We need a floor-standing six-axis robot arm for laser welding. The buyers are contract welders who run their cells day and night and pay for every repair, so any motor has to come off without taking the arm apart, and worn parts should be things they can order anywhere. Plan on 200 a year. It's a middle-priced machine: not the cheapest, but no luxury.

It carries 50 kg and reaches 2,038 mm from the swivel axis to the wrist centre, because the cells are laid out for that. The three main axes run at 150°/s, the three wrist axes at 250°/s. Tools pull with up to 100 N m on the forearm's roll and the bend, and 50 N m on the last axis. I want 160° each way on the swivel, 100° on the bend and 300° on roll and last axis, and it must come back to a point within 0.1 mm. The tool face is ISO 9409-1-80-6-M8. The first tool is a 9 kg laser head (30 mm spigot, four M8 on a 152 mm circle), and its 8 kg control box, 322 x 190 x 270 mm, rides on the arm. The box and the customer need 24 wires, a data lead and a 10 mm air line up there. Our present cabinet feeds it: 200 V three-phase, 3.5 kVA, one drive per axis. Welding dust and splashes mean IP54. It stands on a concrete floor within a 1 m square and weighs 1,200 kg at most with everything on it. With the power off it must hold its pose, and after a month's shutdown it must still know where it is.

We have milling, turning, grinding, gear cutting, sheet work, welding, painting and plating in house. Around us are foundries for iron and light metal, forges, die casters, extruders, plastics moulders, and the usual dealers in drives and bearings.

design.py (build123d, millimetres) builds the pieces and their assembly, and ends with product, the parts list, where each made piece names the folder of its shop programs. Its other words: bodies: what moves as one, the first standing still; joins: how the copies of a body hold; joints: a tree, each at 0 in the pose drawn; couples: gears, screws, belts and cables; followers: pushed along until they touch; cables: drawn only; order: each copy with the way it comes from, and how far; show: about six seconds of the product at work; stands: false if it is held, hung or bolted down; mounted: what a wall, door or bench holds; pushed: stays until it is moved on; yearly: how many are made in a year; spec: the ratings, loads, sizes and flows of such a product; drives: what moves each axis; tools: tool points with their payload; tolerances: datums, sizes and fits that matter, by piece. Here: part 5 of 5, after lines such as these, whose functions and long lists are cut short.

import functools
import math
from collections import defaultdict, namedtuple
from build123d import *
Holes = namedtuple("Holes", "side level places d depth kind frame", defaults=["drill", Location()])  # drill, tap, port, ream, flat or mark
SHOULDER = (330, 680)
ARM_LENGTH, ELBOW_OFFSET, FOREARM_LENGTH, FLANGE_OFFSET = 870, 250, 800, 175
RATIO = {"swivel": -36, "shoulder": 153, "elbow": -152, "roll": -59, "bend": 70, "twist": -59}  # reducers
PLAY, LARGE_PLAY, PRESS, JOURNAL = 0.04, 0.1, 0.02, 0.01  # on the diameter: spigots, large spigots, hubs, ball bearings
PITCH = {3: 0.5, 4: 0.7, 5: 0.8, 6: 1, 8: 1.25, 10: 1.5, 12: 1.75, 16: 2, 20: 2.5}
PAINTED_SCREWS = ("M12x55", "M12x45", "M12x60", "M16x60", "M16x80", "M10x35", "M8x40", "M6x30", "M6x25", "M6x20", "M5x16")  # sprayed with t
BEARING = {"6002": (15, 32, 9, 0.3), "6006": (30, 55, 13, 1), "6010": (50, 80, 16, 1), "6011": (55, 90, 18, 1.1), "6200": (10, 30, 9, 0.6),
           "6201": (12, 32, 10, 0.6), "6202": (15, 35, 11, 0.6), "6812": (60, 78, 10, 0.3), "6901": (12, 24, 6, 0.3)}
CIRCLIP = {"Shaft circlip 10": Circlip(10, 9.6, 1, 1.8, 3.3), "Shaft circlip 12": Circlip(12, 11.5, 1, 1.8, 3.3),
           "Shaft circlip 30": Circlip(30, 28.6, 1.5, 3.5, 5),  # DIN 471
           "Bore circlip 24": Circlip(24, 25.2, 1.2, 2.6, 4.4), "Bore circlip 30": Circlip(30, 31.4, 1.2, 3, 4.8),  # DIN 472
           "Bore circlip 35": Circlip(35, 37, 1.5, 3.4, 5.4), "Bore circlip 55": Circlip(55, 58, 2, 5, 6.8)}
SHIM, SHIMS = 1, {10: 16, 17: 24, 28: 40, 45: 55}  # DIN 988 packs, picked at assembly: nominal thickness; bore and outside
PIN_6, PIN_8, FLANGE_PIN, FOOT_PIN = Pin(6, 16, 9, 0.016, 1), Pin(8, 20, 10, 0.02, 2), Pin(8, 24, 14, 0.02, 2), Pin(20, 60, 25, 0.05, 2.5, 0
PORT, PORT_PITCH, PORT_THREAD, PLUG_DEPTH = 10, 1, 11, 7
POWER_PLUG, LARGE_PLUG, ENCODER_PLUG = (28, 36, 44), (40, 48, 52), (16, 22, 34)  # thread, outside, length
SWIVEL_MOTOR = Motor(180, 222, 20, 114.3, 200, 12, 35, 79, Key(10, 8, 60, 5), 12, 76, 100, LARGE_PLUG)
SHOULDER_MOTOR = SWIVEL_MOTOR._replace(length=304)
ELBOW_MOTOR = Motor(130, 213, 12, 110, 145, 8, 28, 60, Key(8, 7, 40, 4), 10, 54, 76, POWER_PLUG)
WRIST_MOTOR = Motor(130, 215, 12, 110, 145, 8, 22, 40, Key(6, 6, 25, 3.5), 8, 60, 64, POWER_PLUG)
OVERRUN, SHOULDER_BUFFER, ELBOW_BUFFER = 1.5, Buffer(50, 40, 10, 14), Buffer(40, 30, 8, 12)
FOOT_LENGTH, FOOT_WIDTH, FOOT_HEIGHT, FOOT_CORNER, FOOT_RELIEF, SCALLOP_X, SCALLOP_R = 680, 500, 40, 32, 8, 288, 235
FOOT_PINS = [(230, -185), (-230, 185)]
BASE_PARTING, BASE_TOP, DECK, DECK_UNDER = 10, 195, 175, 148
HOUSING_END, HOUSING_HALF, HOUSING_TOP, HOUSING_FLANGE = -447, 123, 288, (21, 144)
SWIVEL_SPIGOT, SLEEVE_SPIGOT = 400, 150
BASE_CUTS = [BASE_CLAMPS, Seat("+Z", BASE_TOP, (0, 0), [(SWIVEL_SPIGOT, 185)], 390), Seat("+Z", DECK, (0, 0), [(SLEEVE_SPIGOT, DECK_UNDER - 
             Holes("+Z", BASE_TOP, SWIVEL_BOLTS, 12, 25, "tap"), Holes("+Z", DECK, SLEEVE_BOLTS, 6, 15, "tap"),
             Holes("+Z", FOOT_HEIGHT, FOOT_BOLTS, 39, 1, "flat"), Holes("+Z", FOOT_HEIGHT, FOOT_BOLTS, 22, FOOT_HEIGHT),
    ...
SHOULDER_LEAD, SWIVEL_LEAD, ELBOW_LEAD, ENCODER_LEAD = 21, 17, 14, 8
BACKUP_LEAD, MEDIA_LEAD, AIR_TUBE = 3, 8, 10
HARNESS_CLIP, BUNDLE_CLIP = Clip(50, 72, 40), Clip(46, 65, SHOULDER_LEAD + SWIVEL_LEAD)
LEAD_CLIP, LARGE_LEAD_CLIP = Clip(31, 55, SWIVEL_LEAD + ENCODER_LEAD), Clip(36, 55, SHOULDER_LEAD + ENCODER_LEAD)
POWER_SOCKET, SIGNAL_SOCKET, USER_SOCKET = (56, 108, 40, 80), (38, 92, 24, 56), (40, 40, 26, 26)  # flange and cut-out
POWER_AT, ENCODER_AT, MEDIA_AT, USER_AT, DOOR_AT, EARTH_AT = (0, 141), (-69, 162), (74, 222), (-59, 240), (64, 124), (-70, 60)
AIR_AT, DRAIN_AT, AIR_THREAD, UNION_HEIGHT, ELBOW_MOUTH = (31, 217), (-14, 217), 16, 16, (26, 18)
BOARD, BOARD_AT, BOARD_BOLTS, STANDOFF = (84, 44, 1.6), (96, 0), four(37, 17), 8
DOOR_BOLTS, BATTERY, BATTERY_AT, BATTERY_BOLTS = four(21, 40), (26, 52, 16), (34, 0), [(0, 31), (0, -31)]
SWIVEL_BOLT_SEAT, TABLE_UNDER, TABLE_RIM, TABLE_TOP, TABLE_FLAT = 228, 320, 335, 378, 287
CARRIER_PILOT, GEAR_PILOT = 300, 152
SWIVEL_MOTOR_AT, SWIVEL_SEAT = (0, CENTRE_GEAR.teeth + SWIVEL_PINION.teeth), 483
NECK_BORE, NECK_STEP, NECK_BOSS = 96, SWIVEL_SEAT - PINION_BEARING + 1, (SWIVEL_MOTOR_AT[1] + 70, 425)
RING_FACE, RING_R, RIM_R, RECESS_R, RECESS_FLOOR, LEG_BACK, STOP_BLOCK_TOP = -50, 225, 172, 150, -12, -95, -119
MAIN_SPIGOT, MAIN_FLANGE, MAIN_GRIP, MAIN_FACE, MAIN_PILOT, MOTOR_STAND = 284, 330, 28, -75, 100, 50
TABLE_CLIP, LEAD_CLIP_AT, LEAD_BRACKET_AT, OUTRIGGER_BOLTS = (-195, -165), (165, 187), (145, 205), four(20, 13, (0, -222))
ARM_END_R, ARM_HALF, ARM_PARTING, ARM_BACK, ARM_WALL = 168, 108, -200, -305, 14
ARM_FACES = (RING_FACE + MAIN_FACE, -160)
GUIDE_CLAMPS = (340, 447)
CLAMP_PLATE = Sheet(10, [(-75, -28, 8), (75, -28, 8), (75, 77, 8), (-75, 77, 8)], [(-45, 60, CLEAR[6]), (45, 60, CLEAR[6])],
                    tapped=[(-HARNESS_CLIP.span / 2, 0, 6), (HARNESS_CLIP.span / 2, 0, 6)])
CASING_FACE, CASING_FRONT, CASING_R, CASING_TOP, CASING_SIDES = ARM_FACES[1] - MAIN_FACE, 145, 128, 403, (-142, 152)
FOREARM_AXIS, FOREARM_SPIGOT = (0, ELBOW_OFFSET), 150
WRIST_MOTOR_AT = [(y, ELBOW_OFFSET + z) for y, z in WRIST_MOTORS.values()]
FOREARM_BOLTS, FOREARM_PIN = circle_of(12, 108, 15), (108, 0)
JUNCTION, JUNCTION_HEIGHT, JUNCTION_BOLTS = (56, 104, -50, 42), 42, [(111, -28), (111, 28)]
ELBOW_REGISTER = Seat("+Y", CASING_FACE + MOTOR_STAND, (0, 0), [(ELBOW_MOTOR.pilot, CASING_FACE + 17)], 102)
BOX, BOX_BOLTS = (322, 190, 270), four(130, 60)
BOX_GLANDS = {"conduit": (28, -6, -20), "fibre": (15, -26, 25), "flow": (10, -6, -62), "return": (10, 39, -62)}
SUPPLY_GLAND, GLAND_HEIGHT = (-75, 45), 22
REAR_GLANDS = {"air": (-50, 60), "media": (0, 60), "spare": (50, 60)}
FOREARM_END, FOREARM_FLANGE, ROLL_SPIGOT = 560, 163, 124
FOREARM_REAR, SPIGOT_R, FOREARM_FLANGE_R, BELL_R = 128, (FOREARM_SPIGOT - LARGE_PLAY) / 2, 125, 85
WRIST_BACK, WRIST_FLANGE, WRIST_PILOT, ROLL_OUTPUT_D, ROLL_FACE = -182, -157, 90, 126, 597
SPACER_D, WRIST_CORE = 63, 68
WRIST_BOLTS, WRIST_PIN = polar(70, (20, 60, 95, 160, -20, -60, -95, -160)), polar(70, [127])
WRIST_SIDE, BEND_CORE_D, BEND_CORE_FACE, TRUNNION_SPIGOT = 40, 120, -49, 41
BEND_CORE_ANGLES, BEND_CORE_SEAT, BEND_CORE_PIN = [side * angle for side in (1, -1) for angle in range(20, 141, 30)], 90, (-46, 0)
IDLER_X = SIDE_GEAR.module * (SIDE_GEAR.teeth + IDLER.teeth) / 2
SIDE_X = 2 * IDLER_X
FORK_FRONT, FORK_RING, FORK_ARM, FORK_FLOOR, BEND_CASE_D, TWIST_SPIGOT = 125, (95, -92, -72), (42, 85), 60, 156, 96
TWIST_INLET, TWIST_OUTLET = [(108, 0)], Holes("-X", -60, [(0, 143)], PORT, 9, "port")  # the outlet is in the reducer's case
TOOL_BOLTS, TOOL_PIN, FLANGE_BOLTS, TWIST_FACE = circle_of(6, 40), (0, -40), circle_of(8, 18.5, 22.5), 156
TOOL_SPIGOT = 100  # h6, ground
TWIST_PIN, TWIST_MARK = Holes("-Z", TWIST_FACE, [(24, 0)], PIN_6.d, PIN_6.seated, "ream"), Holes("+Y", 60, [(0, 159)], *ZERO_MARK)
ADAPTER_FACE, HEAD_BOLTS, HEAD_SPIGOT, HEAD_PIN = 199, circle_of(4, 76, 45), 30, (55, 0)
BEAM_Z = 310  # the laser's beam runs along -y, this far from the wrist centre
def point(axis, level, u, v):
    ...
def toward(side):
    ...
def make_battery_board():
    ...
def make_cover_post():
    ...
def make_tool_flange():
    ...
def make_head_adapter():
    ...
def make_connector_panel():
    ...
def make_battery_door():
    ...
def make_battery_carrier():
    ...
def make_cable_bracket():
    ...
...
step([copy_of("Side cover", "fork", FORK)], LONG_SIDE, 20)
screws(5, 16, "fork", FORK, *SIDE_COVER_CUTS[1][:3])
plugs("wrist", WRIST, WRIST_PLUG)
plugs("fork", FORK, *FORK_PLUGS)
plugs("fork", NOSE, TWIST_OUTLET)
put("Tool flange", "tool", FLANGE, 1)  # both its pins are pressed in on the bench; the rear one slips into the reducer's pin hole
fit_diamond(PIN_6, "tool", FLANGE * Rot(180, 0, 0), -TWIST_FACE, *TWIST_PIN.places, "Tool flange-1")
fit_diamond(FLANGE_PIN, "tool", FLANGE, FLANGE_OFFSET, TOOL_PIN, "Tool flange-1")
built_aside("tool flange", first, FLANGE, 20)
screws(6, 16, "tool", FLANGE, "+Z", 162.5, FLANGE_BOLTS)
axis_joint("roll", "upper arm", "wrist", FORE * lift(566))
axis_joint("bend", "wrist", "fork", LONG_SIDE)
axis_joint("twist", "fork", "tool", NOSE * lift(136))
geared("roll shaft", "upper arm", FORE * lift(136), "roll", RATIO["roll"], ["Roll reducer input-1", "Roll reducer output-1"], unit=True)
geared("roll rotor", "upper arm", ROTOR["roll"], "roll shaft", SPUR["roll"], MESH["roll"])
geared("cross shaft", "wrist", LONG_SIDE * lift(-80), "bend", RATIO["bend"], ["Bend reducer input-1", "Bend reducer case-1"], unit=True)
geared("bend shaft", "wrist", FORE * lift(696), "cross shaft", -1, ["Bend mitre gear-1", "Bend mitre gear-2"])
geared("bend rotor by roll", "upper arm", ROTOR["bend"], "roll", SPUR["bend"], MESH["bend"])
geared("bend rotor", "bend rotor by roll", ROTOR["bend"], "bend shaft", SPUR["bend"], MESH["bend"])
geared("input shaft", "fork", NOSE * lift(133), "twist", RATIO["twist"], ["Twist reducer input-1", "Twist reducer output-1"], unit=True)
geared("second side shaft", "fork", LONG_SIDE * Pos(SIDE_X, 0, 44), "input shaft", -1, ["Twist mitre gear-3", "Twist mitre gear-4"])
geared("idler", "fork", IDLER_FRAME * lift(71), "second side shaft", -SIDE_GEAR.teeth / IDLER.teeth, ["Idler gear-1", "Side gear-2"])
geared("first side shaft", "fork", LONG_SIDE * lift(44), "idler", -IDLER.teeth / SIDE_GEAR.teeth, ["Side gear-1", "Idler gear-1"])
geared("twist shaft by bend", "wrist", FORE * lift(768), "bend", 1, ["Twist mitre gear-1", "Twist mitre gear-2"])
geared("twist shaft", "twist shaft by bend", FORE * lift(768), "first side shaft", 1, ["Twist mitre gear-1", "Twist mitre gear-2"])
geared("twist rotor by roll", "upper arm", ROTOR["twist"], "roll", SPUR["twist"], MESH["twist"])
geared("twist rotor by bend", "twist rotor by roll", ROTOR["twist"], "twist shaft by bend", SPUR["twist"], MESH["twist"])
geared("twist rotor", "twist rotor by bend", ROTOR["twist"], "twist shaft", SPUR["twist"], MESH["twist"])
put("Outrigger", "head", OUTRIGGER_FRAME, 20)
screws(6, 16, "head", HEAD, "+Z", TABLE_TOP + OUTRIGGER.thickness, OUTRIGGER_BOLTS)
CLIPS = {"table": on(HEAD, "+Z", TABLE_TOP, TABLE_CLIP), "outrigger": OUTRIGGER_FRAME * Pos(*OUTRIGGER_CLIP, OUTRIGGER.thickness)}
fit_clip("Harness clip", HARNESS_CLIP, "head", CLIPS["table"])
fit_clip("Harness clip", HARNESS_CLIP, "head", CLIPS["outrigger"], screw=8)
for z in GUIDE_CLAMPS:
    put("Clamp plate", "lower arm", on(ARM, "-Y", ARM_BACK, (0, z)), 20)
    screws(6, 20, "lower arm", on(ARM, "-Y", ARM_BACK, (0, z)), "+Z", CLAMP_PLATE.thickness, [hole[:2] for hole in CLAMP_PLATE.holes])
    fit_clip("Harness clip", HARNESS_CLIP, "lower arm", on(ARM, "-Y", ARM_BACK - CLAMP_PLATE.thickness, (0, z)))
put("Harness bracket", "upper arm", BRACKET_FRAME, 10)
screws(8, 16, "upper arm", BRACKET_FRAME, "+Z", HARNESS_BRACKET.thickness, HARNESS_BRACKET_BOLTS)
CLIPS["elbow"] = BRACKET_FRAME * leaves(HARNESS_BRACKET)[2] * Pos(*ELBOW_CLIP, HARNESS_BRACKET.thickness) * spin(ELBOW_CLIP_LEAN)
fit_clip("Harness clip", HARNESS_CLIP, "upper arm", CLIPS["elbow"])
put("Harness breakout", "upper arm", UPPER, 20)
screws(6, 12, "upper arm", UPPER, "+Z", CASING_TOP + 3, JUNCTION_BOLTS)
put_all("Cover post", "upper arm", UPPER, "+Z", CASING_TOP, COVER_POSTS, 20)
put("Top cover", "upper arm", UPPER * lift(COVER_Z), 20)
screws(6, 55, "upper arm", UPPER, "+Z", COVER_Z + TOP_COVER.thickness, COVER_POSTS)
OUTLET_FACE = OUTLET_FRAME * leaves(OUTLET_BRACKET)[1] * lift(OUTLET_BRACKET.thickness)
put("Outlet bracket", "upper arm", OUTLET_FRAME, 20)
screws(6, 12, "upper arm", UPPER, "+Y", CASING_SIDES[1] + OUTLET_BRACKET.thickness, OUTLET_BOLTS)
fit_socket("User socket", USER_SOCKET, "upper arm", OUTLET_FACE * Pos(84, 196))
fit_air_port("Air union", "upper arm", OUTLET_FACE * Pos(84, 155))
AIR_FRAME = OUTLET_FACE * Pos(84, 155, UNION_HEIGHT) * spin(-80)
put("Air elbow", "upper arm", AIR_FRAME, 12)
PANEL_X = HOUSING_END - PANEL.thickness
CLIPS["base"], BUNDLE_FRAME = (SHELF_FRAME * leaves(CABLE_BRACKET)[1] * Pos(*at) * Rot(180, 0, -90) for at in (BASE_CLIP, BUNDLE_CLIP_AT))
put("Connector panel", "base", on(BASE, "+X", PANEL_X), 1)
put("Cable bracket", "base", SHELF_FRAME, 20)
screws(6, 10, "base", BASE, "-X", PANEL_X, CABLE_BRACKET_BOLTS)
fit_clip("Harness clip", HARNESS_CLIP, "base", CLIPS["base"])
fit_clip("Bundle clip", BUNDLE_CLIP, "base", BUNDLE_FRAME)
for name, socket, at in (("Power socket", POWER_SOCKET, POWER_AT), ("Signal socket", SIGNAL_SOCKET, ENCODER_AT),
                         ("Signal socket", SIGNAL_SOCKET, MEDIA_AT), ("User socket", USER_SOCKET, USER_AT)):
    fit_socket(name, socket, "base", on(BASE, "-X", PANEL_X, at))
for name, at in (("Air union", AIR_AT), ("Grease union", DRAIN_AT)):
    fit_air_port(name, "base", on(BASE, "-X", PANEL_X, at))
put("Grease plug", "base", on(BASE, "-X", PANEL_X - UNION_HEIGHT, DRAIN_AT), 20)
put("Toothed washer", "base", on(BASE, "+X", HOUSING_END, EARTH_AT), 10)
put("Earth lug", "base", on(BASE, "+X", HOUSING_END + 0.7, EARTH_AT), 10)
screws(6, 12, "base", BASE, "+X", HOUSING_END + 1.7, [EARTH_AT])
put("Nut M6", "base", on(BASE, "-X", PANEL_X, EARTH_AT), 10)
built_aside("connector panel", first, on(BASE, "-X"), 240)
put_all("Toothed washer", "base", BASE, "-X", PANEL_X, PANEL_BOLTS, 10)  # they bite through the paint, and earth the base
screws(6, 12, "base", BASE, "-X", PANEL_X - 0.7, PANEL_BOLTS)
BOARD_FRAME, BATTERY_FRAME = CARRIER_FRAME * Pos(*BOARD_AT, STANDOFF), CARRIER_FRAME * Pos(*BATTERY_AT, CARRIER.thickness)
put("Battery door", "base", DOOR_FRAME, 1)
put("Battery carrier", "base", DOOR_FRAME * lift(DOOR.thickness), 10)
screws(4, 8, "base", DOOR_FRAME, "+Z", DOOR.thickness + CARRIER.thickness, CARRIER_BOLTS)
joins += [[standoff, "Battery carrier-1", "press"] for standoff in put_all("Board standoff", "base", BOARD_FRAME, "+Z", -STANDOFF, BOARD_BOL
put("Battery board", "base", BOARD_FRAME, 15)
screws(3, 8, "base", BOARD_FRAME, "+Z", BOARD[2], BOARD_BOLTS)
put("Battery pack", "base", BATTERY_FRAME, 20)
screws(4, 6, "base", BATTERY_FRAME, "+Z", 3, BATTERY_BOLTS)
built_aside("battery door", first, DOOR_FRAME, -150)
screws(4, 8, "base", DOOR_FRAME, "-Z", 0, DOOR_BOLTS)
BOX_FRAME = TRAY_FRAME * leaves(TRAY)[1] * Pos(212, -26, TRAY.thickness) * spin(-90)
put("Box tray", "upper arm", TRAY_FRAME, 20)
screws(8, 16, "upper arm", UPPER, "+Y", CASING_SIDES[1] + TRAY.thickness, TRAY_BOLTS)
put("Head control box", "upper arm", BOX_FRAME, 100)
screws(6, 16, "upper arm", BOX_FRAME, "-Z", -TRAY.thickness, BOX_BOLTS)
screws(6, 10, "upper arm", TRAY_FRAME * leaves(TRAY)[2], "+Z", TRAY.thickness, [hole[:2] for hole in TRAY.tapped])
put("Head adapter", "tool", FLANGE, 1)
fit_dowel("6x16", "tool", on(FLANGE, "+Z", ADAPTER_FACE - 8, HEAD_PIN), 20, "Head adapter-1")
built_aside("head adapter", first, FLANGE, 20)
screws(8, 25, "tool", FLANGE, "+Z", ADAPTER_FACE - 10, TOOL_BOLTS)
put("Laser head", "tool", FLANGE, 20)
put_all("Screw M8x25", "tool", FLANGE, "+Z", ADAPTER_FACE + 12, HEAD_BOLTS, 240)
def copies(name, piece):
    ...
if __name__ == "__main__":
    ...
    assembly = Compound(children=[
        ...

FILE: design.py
        *copies("Tool flange", make_tool_flange()),  # Tool flange
        *copies("Outrigger", make_outrigger()),  # Outrigger
        *copies("Harness clip liner", clip_liner(HARNESS_CLIP)),  # Harness clip liner
        *copies("Harness clip", pipe_clip(HARNESS_CLIP)),  # Harness clip
        *copies("Screw M6x10", cap_screw(6, 10)),  # Screw M6x10

        *copies("Screw M6x8", cap_screw(6, 8)),  # Screw M6x8
        *copies("Clamp plate", make_clamp_plate()),  # Clamp plate
        *copies("Harness bracket", make_harness_bracket()),  # Harness bracket
        *copies("Screw M8x16", cap_screw(8, 16)),  # Screw M8x16
        *copies("Harness breakout", junction_block()),  # Harness breakout
        *copies("Screw M6x12", cap_screw(6, 12)),  # Screw M6x12
        *copies("Cover post", make_cover_post()),  # Cover post
        *copies("Top cover", make_top_cover()),  # Top cover
        *copies("Screw M6x55", cap_screw(6, 55)),  # Screw M6x55
        *copies("Outlet bracket", make_outlet_bracket()),  # Outlet bracket
        *copies("User socket", panel_socket(USER_SOCKET)),  # User socket
        *copies("Screw M4x8", cap_screw(4, 8)),  # Screw M4x8
        *copies("Air union", air_union()),  # Air union
        *copies("Air union nut", hex_nut(AIR_THREAD, 8)),  # Air union nut
        *copies("Air elbow", tube_elbow()),  # Air elbow
        *copies("Connector panel", make_connector_panel()),  # Connector panel
        *copies("Cable bracket", make_cable_bracket()),  # Cable bracket
        *copies("Bundle clip liner", clip_liner(BUNDLE_CLIP)),  # Bundle clip liner
        *copies("Bundle clip", pipe_clip(BUNDLE_CLIP)),  # Bundle clip
        *copies("Board standoff", bush(4.2, 3, 0, STANDOFF)),  # Board standoff
        *copies("Battery board", make_battery_board()),  # Battery board
        *copies("Power socket", panel_socket(POWER_SOCKET)),  # Power socket
        *copies("Signal socket", panel_socket(SIGNAL_SOCKET)),  # Signal socket
        *copies("Grease union", air_union()),  # Grease union
        *copies("Toothed washer", bush(11, 6.4, 0, 0.7)),  # Toothed washer
        *copies("Earth lug", bush(12, 6.4, 0, 1)),  # Earth lug
        *copies("Nut M6", hex_nut(6, 5.2)),  # Nut M6
        *copies("Battery door", make_battery_door()),  # Battery door
        *copies("Battery carrier", make_battery_carrier()),  # Battery carrier
        *copies("Battery pack", battery_pack()),  # Battery pack
        *copies("Screw M4x6", cap_screw(4, 6)),  # Screw M4x6
        *copies("Box tray", make_box_tray()),  # Box tray
        *copies("Head control box", head_box()),  # Head control box
        *copies("Diamond pin 8x24", locating_pin(FLANGE_PIN)),  # Diamond pin 8x24
        *copies("Head adapter", make_head_adapter()),  # Head adapter
        *copies("Laser head", laser_head()),  # Laser head
    ])

# ================================================================ the product
BLUE, BLACK = "#0a36b2 paint", "#141416 paint"
IRON, ALLOY, GEAR_STEEL, SHAFT_STEEL, MILD = "ductile iron", "aluminium A356", "case-hardening steel 16MnCr5", "steel C45", "mild steel S235"
MADE = {(IRON, BLUE): ["Base", "Turning head", "Lower arm", "Elbow casing"], (ALLOY, BLUE): ["Forearm", "Wrist body", "Bend fork", "Side cover"],
        ("aluminium 6061-T6", BLUE): ["Bend cover"], ("aluminium 6061-T6", BLACK): ["Head adapter"], (SHAFT_STEEL, BLUE): ["Roll flange"],
        (GEAR_STEEL, "steel"): ["Centre gear", "Swivel pinion", "Roll pinion", "Bend pinion", "Twist pinion", "Roll wheel", "Bend wheel", "Twist wheel", "Side gear", "Idler gear"],
        (SHAFT_STEEL, "steel"): ["Roll shaft", "Bend shaft", "Twist shaft", "Cross shaft", "Side shaft", "Input shaft", "Idler pin", "Trunnion", "Spacer tube", "Mitre spacer",
                                 "Twist spacer"],
        (SHAFT_STEEL, "zinc steel"): ["Tool flange", "Dog bush", "Cover post"], (MILD, "#c9c5b6 paint"): ["Floor plate"],
        (MILD, "zinc steel"): ["Cable sleeve", "Sleeve flange", "Box tray", "Stop dog", "Cable bracket", "Battery carrier", "Mark plate", "Roll pointer"],
        (MILD, BLUE): ["Connector panel", "Battery door"],
        (MILD, BLACK): ["Outrigger", "Lead bracket", "Lead plate", "Clamp plate", "Harness bracket", "Top cover", "Outlet bracket"], ("FR4", "green plastic"): ["Battery board"]}
pieces = {name: {"folder": name.lower().replace(" ", "_"), "material": material, "finish": finish} for (material, finish), names in MADE.items() for name in names}


def bought(name, grams, finish="steel", material="steel", threads=()):
    return {"bought": name, "grams": grams, "finish": finish, "material": material, **({"threads": list(threads)} if threads else {})}


def thread(d, start, end, male=False, pitch=None):
    return {"male": male, "d": d, "pitch": pitch or PITCH[d], "from": list(start), "to": list(end)}


def hole_thread(cut, at):
    mouth, port = point(cut.side, cut.level, *at), cut.kind == "port"
    depth = min(cut.depth, PORT_THREAD) if port else cut.depth
    return thread(cut.d, mouth, mouth - toward(cut.side) * depth, pitch=PORT_PITCH if port else None)


def tapped(d, centres, start, end):
    return [thread(d, (*at, start), (*at, end)) for at in centres]


for kind, motor, rating, grams in (("Swivel", SWIVEL_MOTOR, "3.7 kW 23.5 N m 28 A, 24 V brake 40 N m", (12500, 5500, 5500)),
                                   ("Shoulder", SHOULDER_MOTOR, "5.5 kW 35 N m 44 A, 24 V brake 72 N m", (20000, 10500, 5500)),
                                   ("Elbow", ELBOW_MOTOR, "2.2 kW 14 N m 17.5 A, 24 V brake 20 N m", (7000, 3500, 2400)),
                                   ("Wrist", WRIST_MOTOR, "1 kW 4.8 N m 7 A, 24 V brake 10 N m", (5500, 2400, 2200))):
    name = f"AC servo motor 200 V {rating}, 4,000 rpm at most, absolute encoder, {motor.square} flange"
    (px, _, pz), (ex, _, ez) = power_socket_at(motor), encoder_socket_at(motor)
    pieces |= {f"{kind} motor stator": bought(name, grams[0], BLACK),
               f"{kind} motor rotor": bought(name, grams[1], threads=tapped(motor.end_screw, [(0, 0)], -motor.reach, 24 - motor.reach)),
               f"{kind} motor brake": bought(name, grams[2], BLACK, threads=[thread(motor.plug[0], (px, 0, pz), (px + 12, 0, pz), True, 1.5)]),
               f"{kind} motor encoder": bought(name, 250, BLACK, "aluminium", [thread(ENCODER_PLUG[0], (ex, 0, ez), (ex + 10, 0, ez), True, 1)]),
               f"{kind} motor encoder board": bought(name, 15, "green plastic", "FR4"), f"{kind} motor bearing": bought(name, 120),
               f"{kind} motor seal": bought(name, 10, "black rubber", "rubber NBR"), f"{kind} motor O-ring": bought(name, 1.4, "black rubber", "rubber NBR")}
for kind, size, parts in (("Swivel", "hollow, 3,200 N m, 466", {"case": 42000, "carrier": 48000, "input": 7000}),
                          ("Shoulder", "4,900 N m, 330", {"case": 13000, "carrier": 32000, "input": 1200}),
                          ("Elbow", "3,100 N m, 330", {"case": 13000, "carrier": 30000, "input": 1200}),
                          ("Roll", "hollow, 320 N m, 161", {"case": 1700, "output": 2200, "input": 650}),
                          ("Bend", "320 N m, 190", {"case": 2800, "core": 3800, "input": 550}),
                          ("Twist", "125 N m, 122", {"case": 1300, "output": 1400, "input": 70})):
    name = f"cycloidal reducer {abs(RATIO[kind.lower()])}:1 with angular-contact output bearings, {size} across"
    taps = {"Shoulder": "main", "Elbow": "main"}.get(kind, kind.lower())
    for part, grams in parts.items():
        pieces[f"{kind} reducer {part}"] = bought(name, grams, "steel" if part == "input" else BLUE, threads=tapped(*TAPS[f"{taps} {part}"]) if f"{taps} {part}" in TAPS else ())
        if f"{taps} {part}" in O_RING:
            pieces[f"{kind} reducer {part} O-ring"] = bought(name, round(0.012 * O_RING[f"{taps} {part}"][0], 1), "black rubber", "rubber NBR")
    pieces[f"{kind} reducer seal"] = bought(name, 40, "black rubber", "rubber NBR")
# Screws are class 12.9. On and in cast aluminium they are tightened only to 2.8 N m (M4), 5.5 (M5), 9.5 (M6), 24 (M8) and 48 (M10).
# Those that hold sheet, clips and keeper washers are too short to stay tight alone, and get medium thread lock, as do the buffers' studs.
for name in places:
    terms = name.split()
    if terms[0] == "Screw":
        pieces[name] = {"bought": "ISO4762 " + terms[1], "finish": BLUE if terms[1] in PAINTED_SCREWS else "blackened steel" if terms[1] == "M20x70" else "zinc steel"}
    elif terms[0] == "Key":
        pieces[name] = bought("parallel key DIN 6885 " + terms[1], round(0.007 * math.prod(map(int, terms[1].split("x"))), 1))
    elif terms[0] == "Bearing":
        bore, outside, width, _ = BEARING[terms[1]]
        kind = " C3" if terms[1] == "6011" else "-2RS C3"  # the swivel's grease passes through its open 6011
        pieces[name] = bought(f"deep-groove ball bearing {terms[1]}{kind}, {bore} x {outside} x {width}",
                              round((outside ** 2 - bore ** 2) * width * {"inner": 0.0014, "outer": 0.003, "balls": 0.001}[terms[2]]))
    elif terms[0] == "Dowel":
        pieces[name] = {"bought": "ISO2338 " + terms[1]}
    elif terms[0] == "Shim":
        bore = int(terms[1])
        pieces[name] = bought(f"pack of shim washers DIN 988 {bore} x {SHIMS[bore]}, 0.5 to 1.5 in steps of 0.05", round(0.0062 * (SHIMS[bore] ** 2 - bore ** 2), 1))
    elif name in CIRCLIP:
        clip = CIRCLIP[name]
        pieces[name] = bought(f"circlip DIN {471 + (clip.groove > clip.d)} {clip.d} x {clip.thickness}", round(0.025 * clip.d * clip.thickness * clip.band, 1),
                              "blackened steel", "spring steel") | {"flexible": True}
for pin, head, grams in ((PIN_6, "f7", 2.9), (PIN_8, "f7", 6.5), (FLANGE_PIN, "f7", 8), (FOOT_PIN, "e7", 114)):
    pieces[f"Diamond pin {pin.d}x{pin.length}"] = bought(f"diamond locating pin {pin.d} x {pin.length}, hardened and ground, shank p6, head {head}", grams)
for name, buffer, grams in (("Stop buffer", ELBOW_BUFFER, 75), ("Large stop buffer", SHOULDER_BUFFER, 150)):
    pieces[name] = bought(f"solid urethane stop buffer {buffer.d} x {buffer.height}, 95 Shore A, on a steel plate with an M{buffer.stud} stud", grams, "black plastic",
                          threads=[thread(buffer.stud, (0, 0, 0), (0, 0, -buffer.reach), True)])
for name, clip, grams in (("Harness clip", HARNESS_CLIP, (85, 22)), ("Bundle clip", BUNDLE_CLIP, (78, 17)),
                          ("Lead clip", LEAD_CLIP, (58, 9)), ("Large lead clip", LARGE_LEAD_CLIP, (63, 12))):
    pieces |= {name: bought(f"pipe clip DIN 1593, {clip.bore}", grams[0], "zinc steel"),
               name + " liner": bought(f"slit rubber liner for a pipe clip {clip.bore}, bore {clip.bundle}", grams[1], "black rubber", "rubber EPDM")}
TAPER_THREAD = thread(PORT, (0, 0, 0), (0, 0, -PLUG_DEPTH), True, PORT_PITCH)
for medium, finish in (("Air", "white plastic"), ("Grease", "brass")):
    pieces |= {medium + " union": bought("bulkhead union M16 x 1.5 with an M10 x 1 port, for 10 mm tube", 60, "brass", "brass",
                                         [thread(AIR_THREAD, (0, 0, 0), (0, 0, -20), True, 1.5), thread(PORT, (0, 0, UNION_HEIGHT), (0, 0, 4), pitch=PORT_PITCH)]),
               medium + " elbow": bought("swivel elbow fitting for 10 mm tube, taper thread M10 x 1 with sealant", 25, finish, "brass", [TAPER_THREAD])}
for name, cuts in (("Base", BASE_CUTS), ("Twist reducer case", [TWIST_OUTLET])):
    pieces[name]["threads"] = [hole_thread(c, at) for c in cuts if isinstance(c, Holes) and c.kind in ("tap", "port") for at in c.places]
pieces |= {
    "Anchor stud": {"bought": "ROD M16x60"}, "Washer M16": {"bought": "ISO7089 M16"}, "Nut M16": {"bought": "ISO4032 M16"},
    "Washer M20": {"bought": "ISO7089 M20", "finish": "blackened steel"}, "Nut M20": {"bought": "ISO4032 M20"}, "Levelling bolt": {"bought": "ISO4017 M20x90"},
    "Base dowel": bought("round locating pin 20 x 60, hardened and ground, shank p6, head e7", 147), "Board standoff": {"bought": f"STANDOFF M3x{STANDOFF}"},
    "Washer M8": {"bought": "ISO7089 M8", "finish": BLUE}, "Washer M10": {"bought": "ISO7089 M10", "finish": BLUE},
    "Shaft washer M12": bought("large washer DIN 440 13.5 x 44 x 4", 43), "Shaft washer M8": bought("large washer DIN 440 9 x 28 x 3", 13),
    "Toothed washer": bought("toothed lock washer DIN 6798 A6.4", 0.3, "zinc steel"),
    "Sleeve seal": bought("radial lip seal DIN 3760 135 x 160 x 12", 90, "black rubber", "rubber NBR"),
    "Roll shaft seal": bought("radial lip seal DIN 3760 50 x 80 x 8", 40, "black rubber", "rubber FKM"),
    "Trunnion seal": bought("radial lip seal 65 x 75 x 5", 10, "black rubber", "rubber NBR"),
    "Grease plug": bought("hexagon socket taper plug DIN 906 M10 x 1, coated with thread sealant", 3.5, BLUE, threads=[TAPER_THREAD]),
    "Bend mitre gear": bought("mitre gear module 2, 28 teeth, carburised, bore 28 H7 with through keyway", 230),
    "Twist mitre gear": bought("mitre gear module 1.5, 18 teeth, carburised, bore 10 H7 with through keyway", 30),
    "Sleeve grommet": bought("rubber edge ring for a 123 bore", 18, "black rubber", "rubber NBR"),
    "Keeper washer": bought("large washer ISO 7093 5.3 x 15 x 1.2", 1.4, "zinc steel"), "Nut M6": {"bought": "ISO4032 M6", "finish": "zinc steel"},
    "Motor power plug": bought("keyed circular power plug M28, 6 poles, 600 V 30 A", 110, BLACK, "aluminium", [thread(POWER_PLUG[0], (0, 0, 0), (0, 0, 13), pitch=1.5)]),
    "Large motor power plug": bought("keyed circular power plug M40, 6 poles, 600 V 75 A", 260, BLACK, "aluminium", [thread(LARGE_PLUG[0], (0, 0, 0), (0, 0, 13), pitch=1.5)]),
    "Encoder plug": bought("keyed circular signal plug M16, 10 poles", 30, BLACK, "aluminium", [thread(ENCODER_PLUG[0], (0, 0, 0), (0, 0, 13), pitch=1)]),
    "Power socket": bought("keyed modular bulkhead socket for motors and brakes, 250 V, 4 poles of 70 A, 6 of 40 A and 24 of 10 A, earth on its frame, with a potting cup at its back", 420, "grey paint", "aluminium"),
    "Harness breakout": bought("potted breakout and strain relief of the harness, through which its wires run unbroken", 240, "black plastic", "PA6"),
    "Signal socket": bought("keyed bulkhead signal socket, 40 poles, with a potting cup at its back", 180, "grey paint", "aluminium"),
    "User socket": bought("keyed circular flange socket, 24 poles, with a potting cup at its back", 50, "zinc steel", "aluminium"),
    "Air union nut": {"bought": "ISO4035 M16x1.5"}, "Earth lug": bought("ring terminal M6, 10 mm2", 0.7, "copper", "copper"),
    "Battery pack": bought("sealed lithium encoder backup pack 3.6 V, primary, with lead and sealed plug", 45, "black plastic", "ABS"),
    "Head control box": bought("laser head control and gas valve box, 24 V 60 W", 8000, "#e6e3d8 paint", threads=tapped(6, BOX_BOLTS, 0, 14)),
    "Laser head": bought("fibre laser welding head with camera, cross-jet and wire nozzle", 9000, "#55534e paint", "aluminium"),
}


def cable(d, finish, *runs):
    """Each run is a body, a frame, and points (x, y, z, direction) in that frame."""
    return {"d": d, "finish": finish, "through": [[body, spot(frame, *p[:3]), way(frame, *p[3:])] for body, frame, *points in runs for p in points]}


def along(body, *points):
    return (body, FRAME[body], *points)


def power_plug(axis, body, motor):
    x, y, z = power_socket_at(motor)
    return body, motor_frame[axis], (x + motor.plug[2], y, z, -1, 0, 0)


def encoder_plug(axis, body, motor):
    x, y, z = encoder_socket_at(motor)
    return body, motor_frame[axis], (x + ENCODER_PLUG[2], y, z, -1, 0, 0)


RUBBER, CLIP_AXIS = "black rubber", clip_axis(HARNESS_CLIP)
CLIP_Z, UNDER_COVER = TABLE_TOP + CLIP_AXIS, CASING_TOP + JUNCTION_HEIGHT / 2
GUIDE_Y = ARM_BACK - CLAMP_PLATE.thickness - CLIP_AXIS
SOCKET_BACK, BREAKOUT = PANEL_X + 18, (-325, 11, 109, 1, 0, -0.2)
ENCODER_POLES = {"swivel": (-69, 180), "shoulder": (-69, 144)}
BACKUP_PLUGS = dict(zip(("swivel", "shoulder", "elbow", "roll", "bend", "twist"), range(-25, 26, 10)))


def through_base(socket, passing, lane, riser):
    """From a socket, past the harness's clip, through its place in the bundle clip, under the harness and up into the sleeve."""
    return (along("base", (SOCKET_BACK, *socket, 1, 0, 0), (-335, *passing, 1, -0.3, -0.5)),
            ("base", BUNDLE_FRAME, (lane[0], 0, clip_axis(BUNDLE_CLIP) + lane[1], 0, 1, 0)),
            along("base", (-120, -2 * lane[0], 58 + 1.3 * lane[1], 1, 0.55, 0), (*riser, 190, 0, 0, 1)))


def backup_lead(axis, x):
    """From its plug on the battery board to its encoder's wires: the swivel's and shoulder's behind the signal socket, the others in the harness's sleeve."""
    if axis in ENCODER_POLES:
        y, z = ENCODER_POLES[axis]
        end = (x / 3 - 270, 0, 230, 0, -1, 0), (-325, y - 12, z + 40, -1, -0.1, -0.5), (SOCKET_BACK, y, z, -1, 0, 0)
    else:
        end = (-292, 42 + x / 3, 185, -0.8, 0, -1), (-345, 22, 135, -0.5, -0.4, -1), BREAKOUT
    return cable(BACKUP_LEAD, RUBBER, ("base", BOARD_FRAME, (x, 13, 6, 0, 0, 1)), along("base", (x / 2 - 345, 36, 195, 0.1, 0, 1), (-310, 42 + x / 3, 228, 1, 0, 0), *end))


def box_gland(line):
    return "upper arm", BOX_FRAME, (*BOX_GLANDS[line][1:], BOX[2] + GLAND_HEIGHT, 0, 0, -1)


def rear_gland(line):
    return "upper arm", BOX_FRAME, (-BOX[0] / 2 - GLAND_HEIGHT, *REAR_GLANDS[line], 1, 0, 0)

cables = [
    # the sleeved harness: the four upper motors' power, brake and encoder wires, the user wires, the media lead and the air line. It is laid in whole, with its plugs on,
    # and passes through the swivel. Two free loops cross the shoulder and the elbow, 880 and 990 long from clip to clip: over the whole
    # ranges they keep 100 and 190 of slack, and bend no tighter than R120.
    cable(HARNESS_CLIP.bundle, "#3c3d42 rubber", along("base", (SOCKET_BACK, 0, 122, 1, 0, 0)), ("base", CLIPS["base"], (0, 0, CLIP_AXIS, 0, 1, 0)),
          along("base", (-105, 2, 106, 1, -0.1, 0), (24, -20, 232, 0.02, -0.04, 1)),
          along("head", (38, -4, 385, 0.15, 0.35, 1), (15, 37, 472, -0.85, 0.6, 1), (-97, 54, 521, -1, -0.2, 0), (-201, -22, 466, -0.35, -1, -0.9),
                (*TABLE_CLIP, CLIP_Z, 0, -1, 0), (-152, -264, 405, 1, -0.95, 0.04)), ("head", CLIPS["outrigger"], (0, 0, CLIP_AXIS, 0, 1, 0)),
          along("head", (202, -312, 435, 1, -0.04, 0.36)),
          along("lower arm", (56, -329, 16, -0.07, -0.05, 1), *((0, GUIDE_Y, z, 0, 0, 1) for z in GUIDE_CLAMPS), (-149, GUIDE_Y, ARM_LENGTH - 46, 0.07, 0, 1)),
          along("upper arm", (-32, GUIDE_Y, 111, 1, 0, 0.65)), ("upper arm", CLIPS["elbow"], (0, 0, CLIP_AXIS, 0, 1, 0)),
          along("upper arm", (254, -302, 391, -0.15, 0.8, 1), (190, -200, 446, -1, 0.9, -0.05), (106, -127, 429, -0.75, 1, -0.2), (80, JUNCTION[2], UNDER_COVER, 0, 1, 0))),
    # inside the base: the tails that enter the harness's sleeve, the battery's two cores, the six backup leads with a loop for drawing the carrier out,
    # the earth wire and the swivel's grease drain
    cable(12, RUBBER, along("base", (SOCKET_BACK, *ENCODER_AT, 1, 0, 0), (-385, -40, 129, 0.35, 0.95, -1), BREAKOUT)),
    cable(10, RUBBER, along("base", (SOCKET_BACK, *USER_AT, 1, 0, 0), (-383, -8, 195, 0.25, 0.55, -1), BREAKOUT)),
    cable(MEDIA_LEAD, RUBBER, along("base", (SOCKET_BACK, *MEDIA_AT, 1, 0, 0), (-388, 42, 175, 0.3, -0.5, -1), BREAKOUT)),
    cable(AIR_TUBE, "blue plastic", along("base", (PANEL_X + 20, *AIR_AT, 1, 0, 0), (-380, 22, 172, 0.25, -0.1, -1), BREAKOUT)),
    *(cable(1.6, colour, ("base", BATTERY_FRAME, (BATTERY[0] / 2, -16 + pin, 10, 1, 0, 0)), ("base", BOARD_FRAME, (pin - 33, -16 + pin, 14, 1, 0, 0), (pin - 26, -16, 6, 0, 0, -1)))
      for pin, colour in ((0, "red plastic"), (2, "black plastic"))),
    *(backup_lead(axis, x) for axis, x in BACKUP_PLUGS.items()),
    cable(6, "green plastic", along("base", (HOUSING_END + 1, EARTH_AT[0] + 5, EARTH_AT[1], 1, 0.3, 0), (-402, -40, 84, 0, 1, 1), (SOCKET_BACK, -16, 104, -1, 0, 0))),
    cable(10, "white plastic", ("base", DRAIN_FRAME, (ELBOW_MOUTH[0], 0, ELBOW_MOUTH[1], 1, 0, 0)),
          along("base", (-250, 68, 122, -1, -0.1, 0), (-282, 10, 170, 0, -1, 0.8), (-340, -14, 217, -1, 0, 0), (PANEL_X + 20, *DRAIN_AT, -1, 0, 0))),
    # power and brake lead, then encoder lead, of each motor
    cable(SWIVEL_LEAD, RUBBER, *through_base((-11, 150), (-21, 127), (-SHOULDER_LEAD / 2, 0), (-5, 40)),
          along("head", (-25, 35, 378, -0.05, 0, 1), (-82, 61, 433, -1, 0.45, -0.1)), ("head", PLATE_FRAME, (-ENCODER_LEAD / 2, 0, clip_axis(LEAD_CLIP), 0, 1, 0)),
          along("head", (-247, 122, 458, 0.05, 0.3, 1), (-228, 160, 560, 0.2, 0.2, 1)), power_plug("swivel", "head", SWIVEL_MOTOR)),
    cable(ENCODER_LEAD, RUBBER, *through_base(ENCODER_POLES["swivel"], (-56, 160), (-3, 13), (-28, 34)),
          along("head", (-40, 22, 380, 0, 0, 1), (-81, 73, 420, -0.95, 1, 0)), ("head", PLATE_FRAME, (SWIVEL_LEAD / 2, 0, clip_axis(LEAD_CLIP), 0, 1, 0)),
          along("head", (-221, 131, 439, 0, -0.1, 1), (-185, 125, 620, 0.3, 0.3, 1)), encoder_plug("swivel", "head", SWIVEL_MOTOR)),
    cable(SHOULDER_LEAD, RUBBER, *through_base((-9, 170), (-47, 140), (SWIVEL_LEAD / 2, 0), (38, 22)),
          along("head", (31, 28, 376, 0.05, 0.1, 1), (61, 88, 440, 0.45, 1, 0.05), (83, 147, 424, 0.65, 1, -0.6)),
          ("head", LEAD_FRAME, (ENCODER_LEAD / 2, 0, clip_axis(LARGE_LEAD_CLIP), 0, 1, 0)),
          along("head", (253, 214, 405, 1, 0.55, 0.4)), power_plug("shoulder", "head", SHOULDER_MOTOR)),
    cable(ENCODER_LEAD, RUBBER, *through_base(ENCODER_POLES["shoulder"], (-52, 115), (-3, -13), (22, 42)),
          along("head", (12, 45, 378, 0, 0, 1), (50, 100, 421, 0.55, 1, 0), (78, 171, 400, 0.45, 1, -0.2)),
          ("head", LEAD_FRAME, (-SHOULDER_LEAD / 2, 0, clip_axis(LARGE_LEAD_CLIP), 0, 1, 0)),
          along("head", (245, 256, 402, 1, 0.85, 0.3), (328, 312, 520, 0.1, 0, 1)), encoder_plug("shoulder", "head", SHOULDER_MOTOR)),
    cable(ELBOW_LEAD, RUBBER, along("upper arm", (JUNCTION[0], 20, UNDER_COVER, -1, 0, 0), (-170, 17, 425, -1, 0, 0), (-266, 74, 280, 0, 0.25, -1), (-240, 108, 80, 0.3, 0, -1)),
          power_plug("elbow", "upper arm", ELBOW_MOTOR)),
    cable(ENCODER_LEAD, RUBBER, along("upper arm", (JUNCTION[0], 8, UNDER_COVER, -1, 0, 0), (-165, 2, 418, -1, 0, 0), (-250, 85, 280, 0, 0.4, -1), (-205, 160, 80, 0.4, 0, -1)),
          encoder_plug("elbow", "upper arm", ELBOW_MOTOR)),
    cable(10, RUBBER, along("upper arm", (JUNCTION[0], 33, UNDER_COVER, -1, 0, 0), (0, 38, UNDER_COVER + 4, -1, 0.1, 0.2), (-97, 63, 507, -1, 0, 0)), power_plug("roll", "upper arm", WRIST_MOTOR)),
    cable(ENCODER_LEAD, RUBBER, along("upper arm", (JUNCTION[0], -3, UNDER_COVER, -1, 0, 0), (-5, -3, UNDER_COVER + 4, -1, 0, 0.2), (-160, 30, 485, -1, 0.5, 0)), encoder_plug("roll", "upper arm", WRIST_MOTOR)),
    cable(10, RUBBER, along("upper arm", (JUNCTION[0], -14, UNDER_COVER, -1, 0, 0), (-175, -14, 415, -1, 0, 0), (-275, 150, 330, 0, 1, -0.5), (-190, 270, 200, 1, 0, -0.5)),
          power_plug("bend", "upper arm", WRIST_MOTOR)),
    cable(ENCODER_LEAD, RUBBER, along("upper arm", (JUNCTION[0], -24, UNDER_COVER, -1, 0, 0), (-185, -26, 410, -1, 0, 0), (-290, 120, 310, 0, 1, -0.6), (-235, 220, 200, 1, 0, -0.6)),
          encoder_plug("bend", "upper arm", WRIST_MOTOR)),
    cable(10, RUBBER, along("upper arm", (JUNCTION[0], -44, UNDER_COVER, -1, 0, 0), (0, -46, UNDER_COVER, -1, -0.1, 0), (-95, -72, 425, -1, -0.1, 0)), power_plug("twist", "upper arm", WRIST_MOTOR)),
    cable(ENCODER_LEAD, RUBBER, along("upper arm", (JUNCTION[0], -34, UNDER_COVER, -1, 0, 0), (-135, -44, 412, -1, -0.1, -0.1)), encoder_plug("twist", "upper arm", WRIST_MOTOR)),
    # user wires and air to the outlet bracket
    cable(9, RUBBER, along("upper arm", (80, JUNCTION[3], UNDER_COVER, 0, 1, 0), (20, 120, 420, -1, 0.2, 0), (-150, 142, 390, -1, 0.1, -0.4), (-195, 185, 290, 0, 0.1, -1),
                           (-135, 188, 216, 1, 0, -0.1)), ("upper arm", OUTLET_FACE, (84, 196, -18, 0, 0, 1))),
    cable(AIR_TUBE, "blue plastic", along("upper arm", (92, JUNCTION[3], UNDER_COVER, 0, 1, 0), (20, 134, 420, -1, 0.2, 0), (-170, 150, 400, -1, 0.1, -0.4), (-245, 185, 250, 0, 0, -1),
                                          (-140, 188, 150, 1, 0, 0)), ("upper arm", OUTLET_FACE, (84, 155, -20, 0, 0, 1))),
    # from there the box's supply, and the air for its valves
    cable(10, RUBBER, ("upper arm", OUTLET_FACE, (84, 196, 20, 0, 0, 1)), along("upper arm", (205, 195, 196, 1, 0, 0), (250, 200, 236, 0, 0.1, 1)),
          ("upper arm", BOX_FRAME, (BOX[0] / 2 + GLAND_HEIGHT, *SUPPLY_GLAND, -1, 0, 0))),
    cable(AIR_TUBE, RUBBER, ("upper arm", AIR_FRAME, (ELBOW_MOUTH[0], 0, ELBOW_MOUTH[1], 1, 0, 0)),
          along("upper arm", (58, 222, 10, -0.15, 0.15, -1), (-79, 235, -130, -1, 0, 0), (-249, 235, 31, -0.3, 0, 1), (-262, 232, 205, 0.2, 0, 1)),
          rear_gland("air")),
    # the media lead, the box's data line, runs on from the breakout
    cable(MEDIA_LEAD, RUBBER, along("upper arm", (68, JUNCTION[3], UNDER_COVER, 0, 1, 0), (20, 106, UNDER_COVER, -1, 0.2, 0), (-150, 150, 435, -1, 0.5, 0), (-225, 250, 355, 0, 0.7, -1)),
          rear_gland("media")),
    # to the laser head: the conduit with air and wires, the fibre and two cooling hoses; from the box they run on to the cell's laser and chiller
    # They hang free and belong to the cell, whose program keeps roll and twist within their slack, a quarter turn each way.
    cable(28, RUBBER, along("tool", (BEAM_Z + 72, 0, 410, 0, 0, 1), (350, 40, 530, -0.6, 0.65, 0.8), (240, 120, 565, -1, 0.55, -0.2), (117, 175, 466, -0.6, 0.12, -0.9),
                            (30, 172, 315, -0.75, 0, -0.65)),
          along("upper arm", (698, 280, 335, -1, -0.2, 0.3), (500, 250, 450, -1, -0.1, 0.8), (200, 258, 680, -1, 0, 0.1)), box_gland("conduit")),
    cable(15, "#e2cf3a rubber", along("tool", (BEAM_Z, 0, 410, 0, 0, 1), (308, 90, 518, 0, 1, 0.3), (298, 225, 552, -0.2, 1, 0.1), (232, 340, 505, -0.7, 0.35, -0.7),
                                      (118, 305, 381, -1, -0.55, -0.75)),
          along("upper arm", (821, 360, 305, -1, -0.4, 0), (599, 300, 349, -1, -0.1, 0.5), (391, 298, 560, -1, 0, 1), (180, 303, 700, -1, 0, 0)), box_gland("fibre")),
    *(cable(10, colour, along("tool", (BEAM_Z, -46, z, 0, -1, 0), (284, -z / 2 - 10, z + 132, -0.4, 0.4, 1), (140, 85, z / 3 + 385, -0.8, 0.6, -0.3)),
            along("upper arm", (720, 270, z / 3 + 318, -1, -0.2, 0.2), (520, 245, z / 3 + 425, -1, -0.1, 0.8), (240, 225, z / 3 + 625, -1, 0, 0.2)), box_gland(line))
      for z, colour, line in ((140, "#1f4fa8 rubber", "flow"), (185, "#b3262a rubber", "return"))),
    # on the head: the shielding gas and the cross-jet's air
    cable(8, "white plastic", ("tool", FLANGE, (18, 320, BEAM_Z + 72, 1, 0, 0), (150, 290, 378, 1, -0.6, -0.1), (200, 200, 340, -0.2, -1, -0.5), (68, 140, 280, -1, 0, 0))),
    cable(10, RUBBER, ("tool", FLANGE, (18, 150, BEAM_Z + 72, 1, -0.3, 0), (130, 42, 378, 0.5, -1, -0.1), (140, -70, 345, -0.4, -1, -0.2), (34, -141, 325, -1, 0, 0))),
]


def held(datums, spigots, placed=(), tight=(), position=0.08, in_line=(), ground=()):
    """A piece's face and register, and points in its bores; those that set a centre distance of gears or a dowel's place have a position.
    in_line: a motor's register and its reducer's seat, or a bearing's seat and its spigot. ground: outside diameters."""
    bands = ((spigots, {"size": "H7"}), (placed, {"size": "H7", "position": position}), (tight, {"size": "JS7", "position": position}),
             (in_line, {"size": "H7", "position": 0.04, "ra": 1.6}), (ground, {"size": "h6"}))
    return {"general": "ISO 2768-mK", "datums": [list(at) for at in datums], "features": [{"at": list(at), **band} for bores, band in bands for at in bores]}


product = {
    "name": "Six-axis laser welding robot arm",
    "yearly": 200,
    "pieces": pieces,
    "bodies": dict(bodies),
    "joins": joins,
    "joints": joints,
    "couples": couples,
    "followers": [{"joint": "stop dog", "between": ["Stop dog-1", "Turning head-1"], "pushed": True}],
    # Motor torque x ratio x 0.8, or a little under the reducer's rating where that is less. Motors run at 4,000 rpm at most.
    "drives": [
        {"joint": "swivel", "by": ["Swivel motor stator-1", "Swivel motor rotor-1"], "rated": 2600, "peak": 7800, "speed": 150, "brake": True},
        {"joint": "shoulder", "by": ["Shoulder motor stator-1", "Shoulder motor rotor-1"], "rated": 4280, "peak": 11000, "speed": 150, "brake": True},
        {"joint": "elbow", "by": ["Elbow motor stator-1", "Elbow motor rotor-1"], "rated": 1700, "peak": 5000, "speed": 150, "brake": True},
        {"joint": "roll", "by": ["Wrist motor stator-1", "Wrist motor rotor-1"], "rated": 300, "peak": 800, "speed": 250, "brake": True},
        {"joint": "bend", "by": ["Wrist motor stator-2", "Wrist motor rotor-2"], "rated": 300, "peak": 800, "speed": 250, "brake": True, "with": "roll"},
        {"joint": "twist", "by": ["Wrist motor stator-3", "Wrist motor rotor-3"], "rated": 120, "peak": 240, "speed": 250, "brake": True, "with": "bend"},  # and with roll
    ],
    "tools": [{"on": "Tool flange-1", "at": spot(FLANGE, 0, 0, FLANGE_OFFSET), "payload_kg": 50}],

    # All rails come from the controller's cabinet (3.5 kVA), whose two-channel stop circuit cuts drives and brakes:
    #   200 V three-phase, one drive with overload trip an axis, by the power socket: the current limits are set to the torques above
    #     swivel 0.85 N m/A, 28 A (82 peak), 182 V at 3,550 rpm; shoulder 0.8 N m/A, 44 A (113), 185 V at 3,825 rpm, on the 70 A poles
    #     elbow 0.8 N m/A, 17.5 A (52), 184 V at 3,800 rpm; roll and bend 0.69 N m/A, 6 A (16), 167 V at 4,000 rpm; twist only 2.4 A (4.7), which guards its reducer
    #     cores for 90 C: shoulder 10 mm2, swivel 6, elbow 2.5, wrist 1; bundled they bear the lasting currents, and the drives' 3 s of peak warm them by 8 K at most
    #   24 V brakes, 6 x 1 A, by the power socket and the same leads
    #   5 V and serial data for six encoders, 6 x 0.15 A, by the signal socket
    #   3.6 V backup, 0.3 mA, from the battery pack through the battery board's fuse and diode into each encoder lead
    #   protective earth, by the power socket to the panel's earth screw, and in each motor's lead to its frame
    #   24 user wires and the air line, from the panel to the outlet bracket on the elbow; from there 24 V, 2.5 A to the head's control box
    #   data for that box, by the media socket and the media lead
    "cables": cables,
    "order": order,
    "show": [
        {"move": {"swivel": 34, "shoulder": -25, "elbow": -10, "roll": 56, "bend": -8, "twist": -8}, "seconds": 1.2},
        {"move": {"swivel": 60, "shoulder": 25, "elbow": -18, "roll": 22, "bend": -56, "twist": 20}, "seconds": 1.2},
        {"move": {"swivel": 8, "shoulder": 25, "elbow": -18, "roll": 90, "bend": -56, "twist": -36}, "seconds": 2, "steady": True},
        {"move": {"swivel": -125, "shoulder": -15, "elbow": -30, "roll": 56, "bend": 70, "twist": 60}, "seconds": 1.5},
        {"move": {"swivel": 0, "shoulder": 0, "elbow": 0, "roll": 0, "bend": 0, "twist": 0}, "seconds": 1.5},
    ],
    "tolerances": {"Base": held([(SWIVEL_SPIGOT / 2 + 10, 0, BASE_TOP), (SWIVEL_SPIGOT / 2, 0, BASE_TOP - 5)],
                                [(SWIVEL_SPIGOT / 2, 0, BASE_TOP - 5), (SLEEVE_SPIGOT / 2, 0, DECK - 5)], [(*at, FOOT_HEIGHT / 2) for at in FOOT_PINS]),
                   "Floor plate": held([(0, 0, 0), *((x + FOOT_PIN.d / 2, y, -10) for x, y in FOOT_PINS)], [], [(*at, -10) for at in FOOT_PINS], position=0.15),
                   "Turning head": held([(SHOULDER[0] + MAIN_FLANGE / 2, RING_FACE, SHOULDER[1]), (SHOULDER[0] + MAIN_SPIGOT / 2, RING_FACE + 6, SHOULDER[1])],
                                        [(SHOULDER[0] + MAIN_SPIGOT / 2, RING_FACE + 6, SHOULDER[1])],
                                        [(CARRIER_PILOT / 2, 0, TABLE_UNDER + 3), (*SWIVEL_MOTOR_AT, SWIVEL_SEAT - 3), (*SWIVEL_MOTOR_AT, NECK_STEP - 10)],
                                        position=0.09, in_line=[(SHOULDER[0] + SHOULDER_MOTOR.pilot / 2, -3, SHOULDER[1])]),
                   "Lower arm": held([(MAIN_PILOT / 2 + 10, ARM_FACES[0], 0), (MAIN_PILOT / 2, ARM_FACES[0] - 3, 0)], [(MAIN_PILOT / 2, ARM_FACES[0] - 3, 0)],
                                     [(MAIN_PILOT / 2, ARM_FACES[1] - 3, ARM_LENGTH)], position=0.2),  # calibration takes up the link's length
                   "Elbow casing": held([(CASING_FRONT, FOREARM_SPIGOT / 2 + 10, ELBOW_OFFSET), (CASING_FRONT - 8, FOREARM_SPIGOT / 2, ELBOW_OFFSET)],
                                        [(CASING_FRONT - 8, FOREARM_SPIGOT / 2, ELBOW_OFFSET)], [*((3, *at) for at in WRIST_MOTOR_AT), (CASING_FRONT - 5, FOREARM_PIN[0], ELBOW_OFFSET)],
                                        in_line=[(MAIN_SPIGOT / 2, CASING_FACE + 6, 0), (ELBOW_MOTOR.pilot / 2, ELBOW_REGISTER.level - 3, 0)]),
                   "Forearm": held([(SPIGOT_R + 10, 0, CASING_FRONT), (SPIGOT_R, 0, CASING_FRONT - 8)], [(0, 0, FOREARM_END - 6)],
                                   [(*FOREARM_PIN, CASING_FRONT + 5)], [(0, 0, FOREARM_REAR + 8)], position=0.07),
                   "Roll flange": held([(WRIST_PILOT / 2 + 20, 0, 618), ((WRIST_PILOT - PLAY) / 2, 0, 620)], [(0, 0, ROLL_FACE - 1)], [(*WRIST_PIN[0], 614)],
                                       position=0.04, in_line=[(SPACER_D / 2, 0, 612)]),
                   "Wrist body": held([(WRIST_BACK, WRIST_PILOT / 2 + 5, 0), (WRIST_BACK + 3, WRIST_PILOT / 2, 0)], [(WRIST_BACK + 3, 0, 0)],
                                      [(0, BEND_CORE_FACE - 1, 0), (0, WRIST_SIDE - 5, 0), (WRIST_BACK + 5, *WRIST_PIN[0]), (BEND_CORE_PIN[0], BEND_CORE_FACE + 5, 0)], position=0.06),
                   "Bend fork": held([(FORK_RING[0] - 3, FORK_RING[1], 0), (BEND_CASE_D / 2, FORK_RING[1] + 5, 0)], [(0, FORK_RING[1] + 5, 0)],
                                     [(IDLER_X, 52, 0), (SIDE_X, 45, 0), (FORK_FRONT - 2, 0, 0)], [(0, 53, 0)], position=0.06),
                   "Tool flange": held([(32, 32, FLANGE_OFFSET), (25, 0, FLANGE_OFFSET - 3)], [(25, 0, FLANGE_OFFSET - 3)],
                                       [(30, 0, TWIST_FACE - 1), (*TWIST_PIN.places[0], TWIST_FACE + 4), (*TOOL_PIN, FLANGE_OFFSET - 5)], position=0.03,
                                       ground=[(TOOL_SPIGOT / 2, 0, FLANGE_OFFSET - 3)]),
                   "Head adapter": held([(32, 32, FLANGE_OFFSET), ((50 - PLAY) / 2, 0, FLANGE_OFFSET - 2)], [(HEAD_SPIGOT / 2, 0, ADAPTER_FACE - 2)],
                                        [(*TOOL_PIN, FLANGE_OFFSET + 5)], position=0.03)},
    "stands": False,
    "mounted": ["Floor plate-1", *anchors],
    # IP54 is meant for motors, reducers, plugs, potted sockets, battery and its coated board; the cable way through the base is open, and drains under the foot
    "spec": {"grams": 1038000, "volts": 200, "watts": 3500, "ip": 54, "mates": [["Tool flange-1", "PCD 80"]]},
}
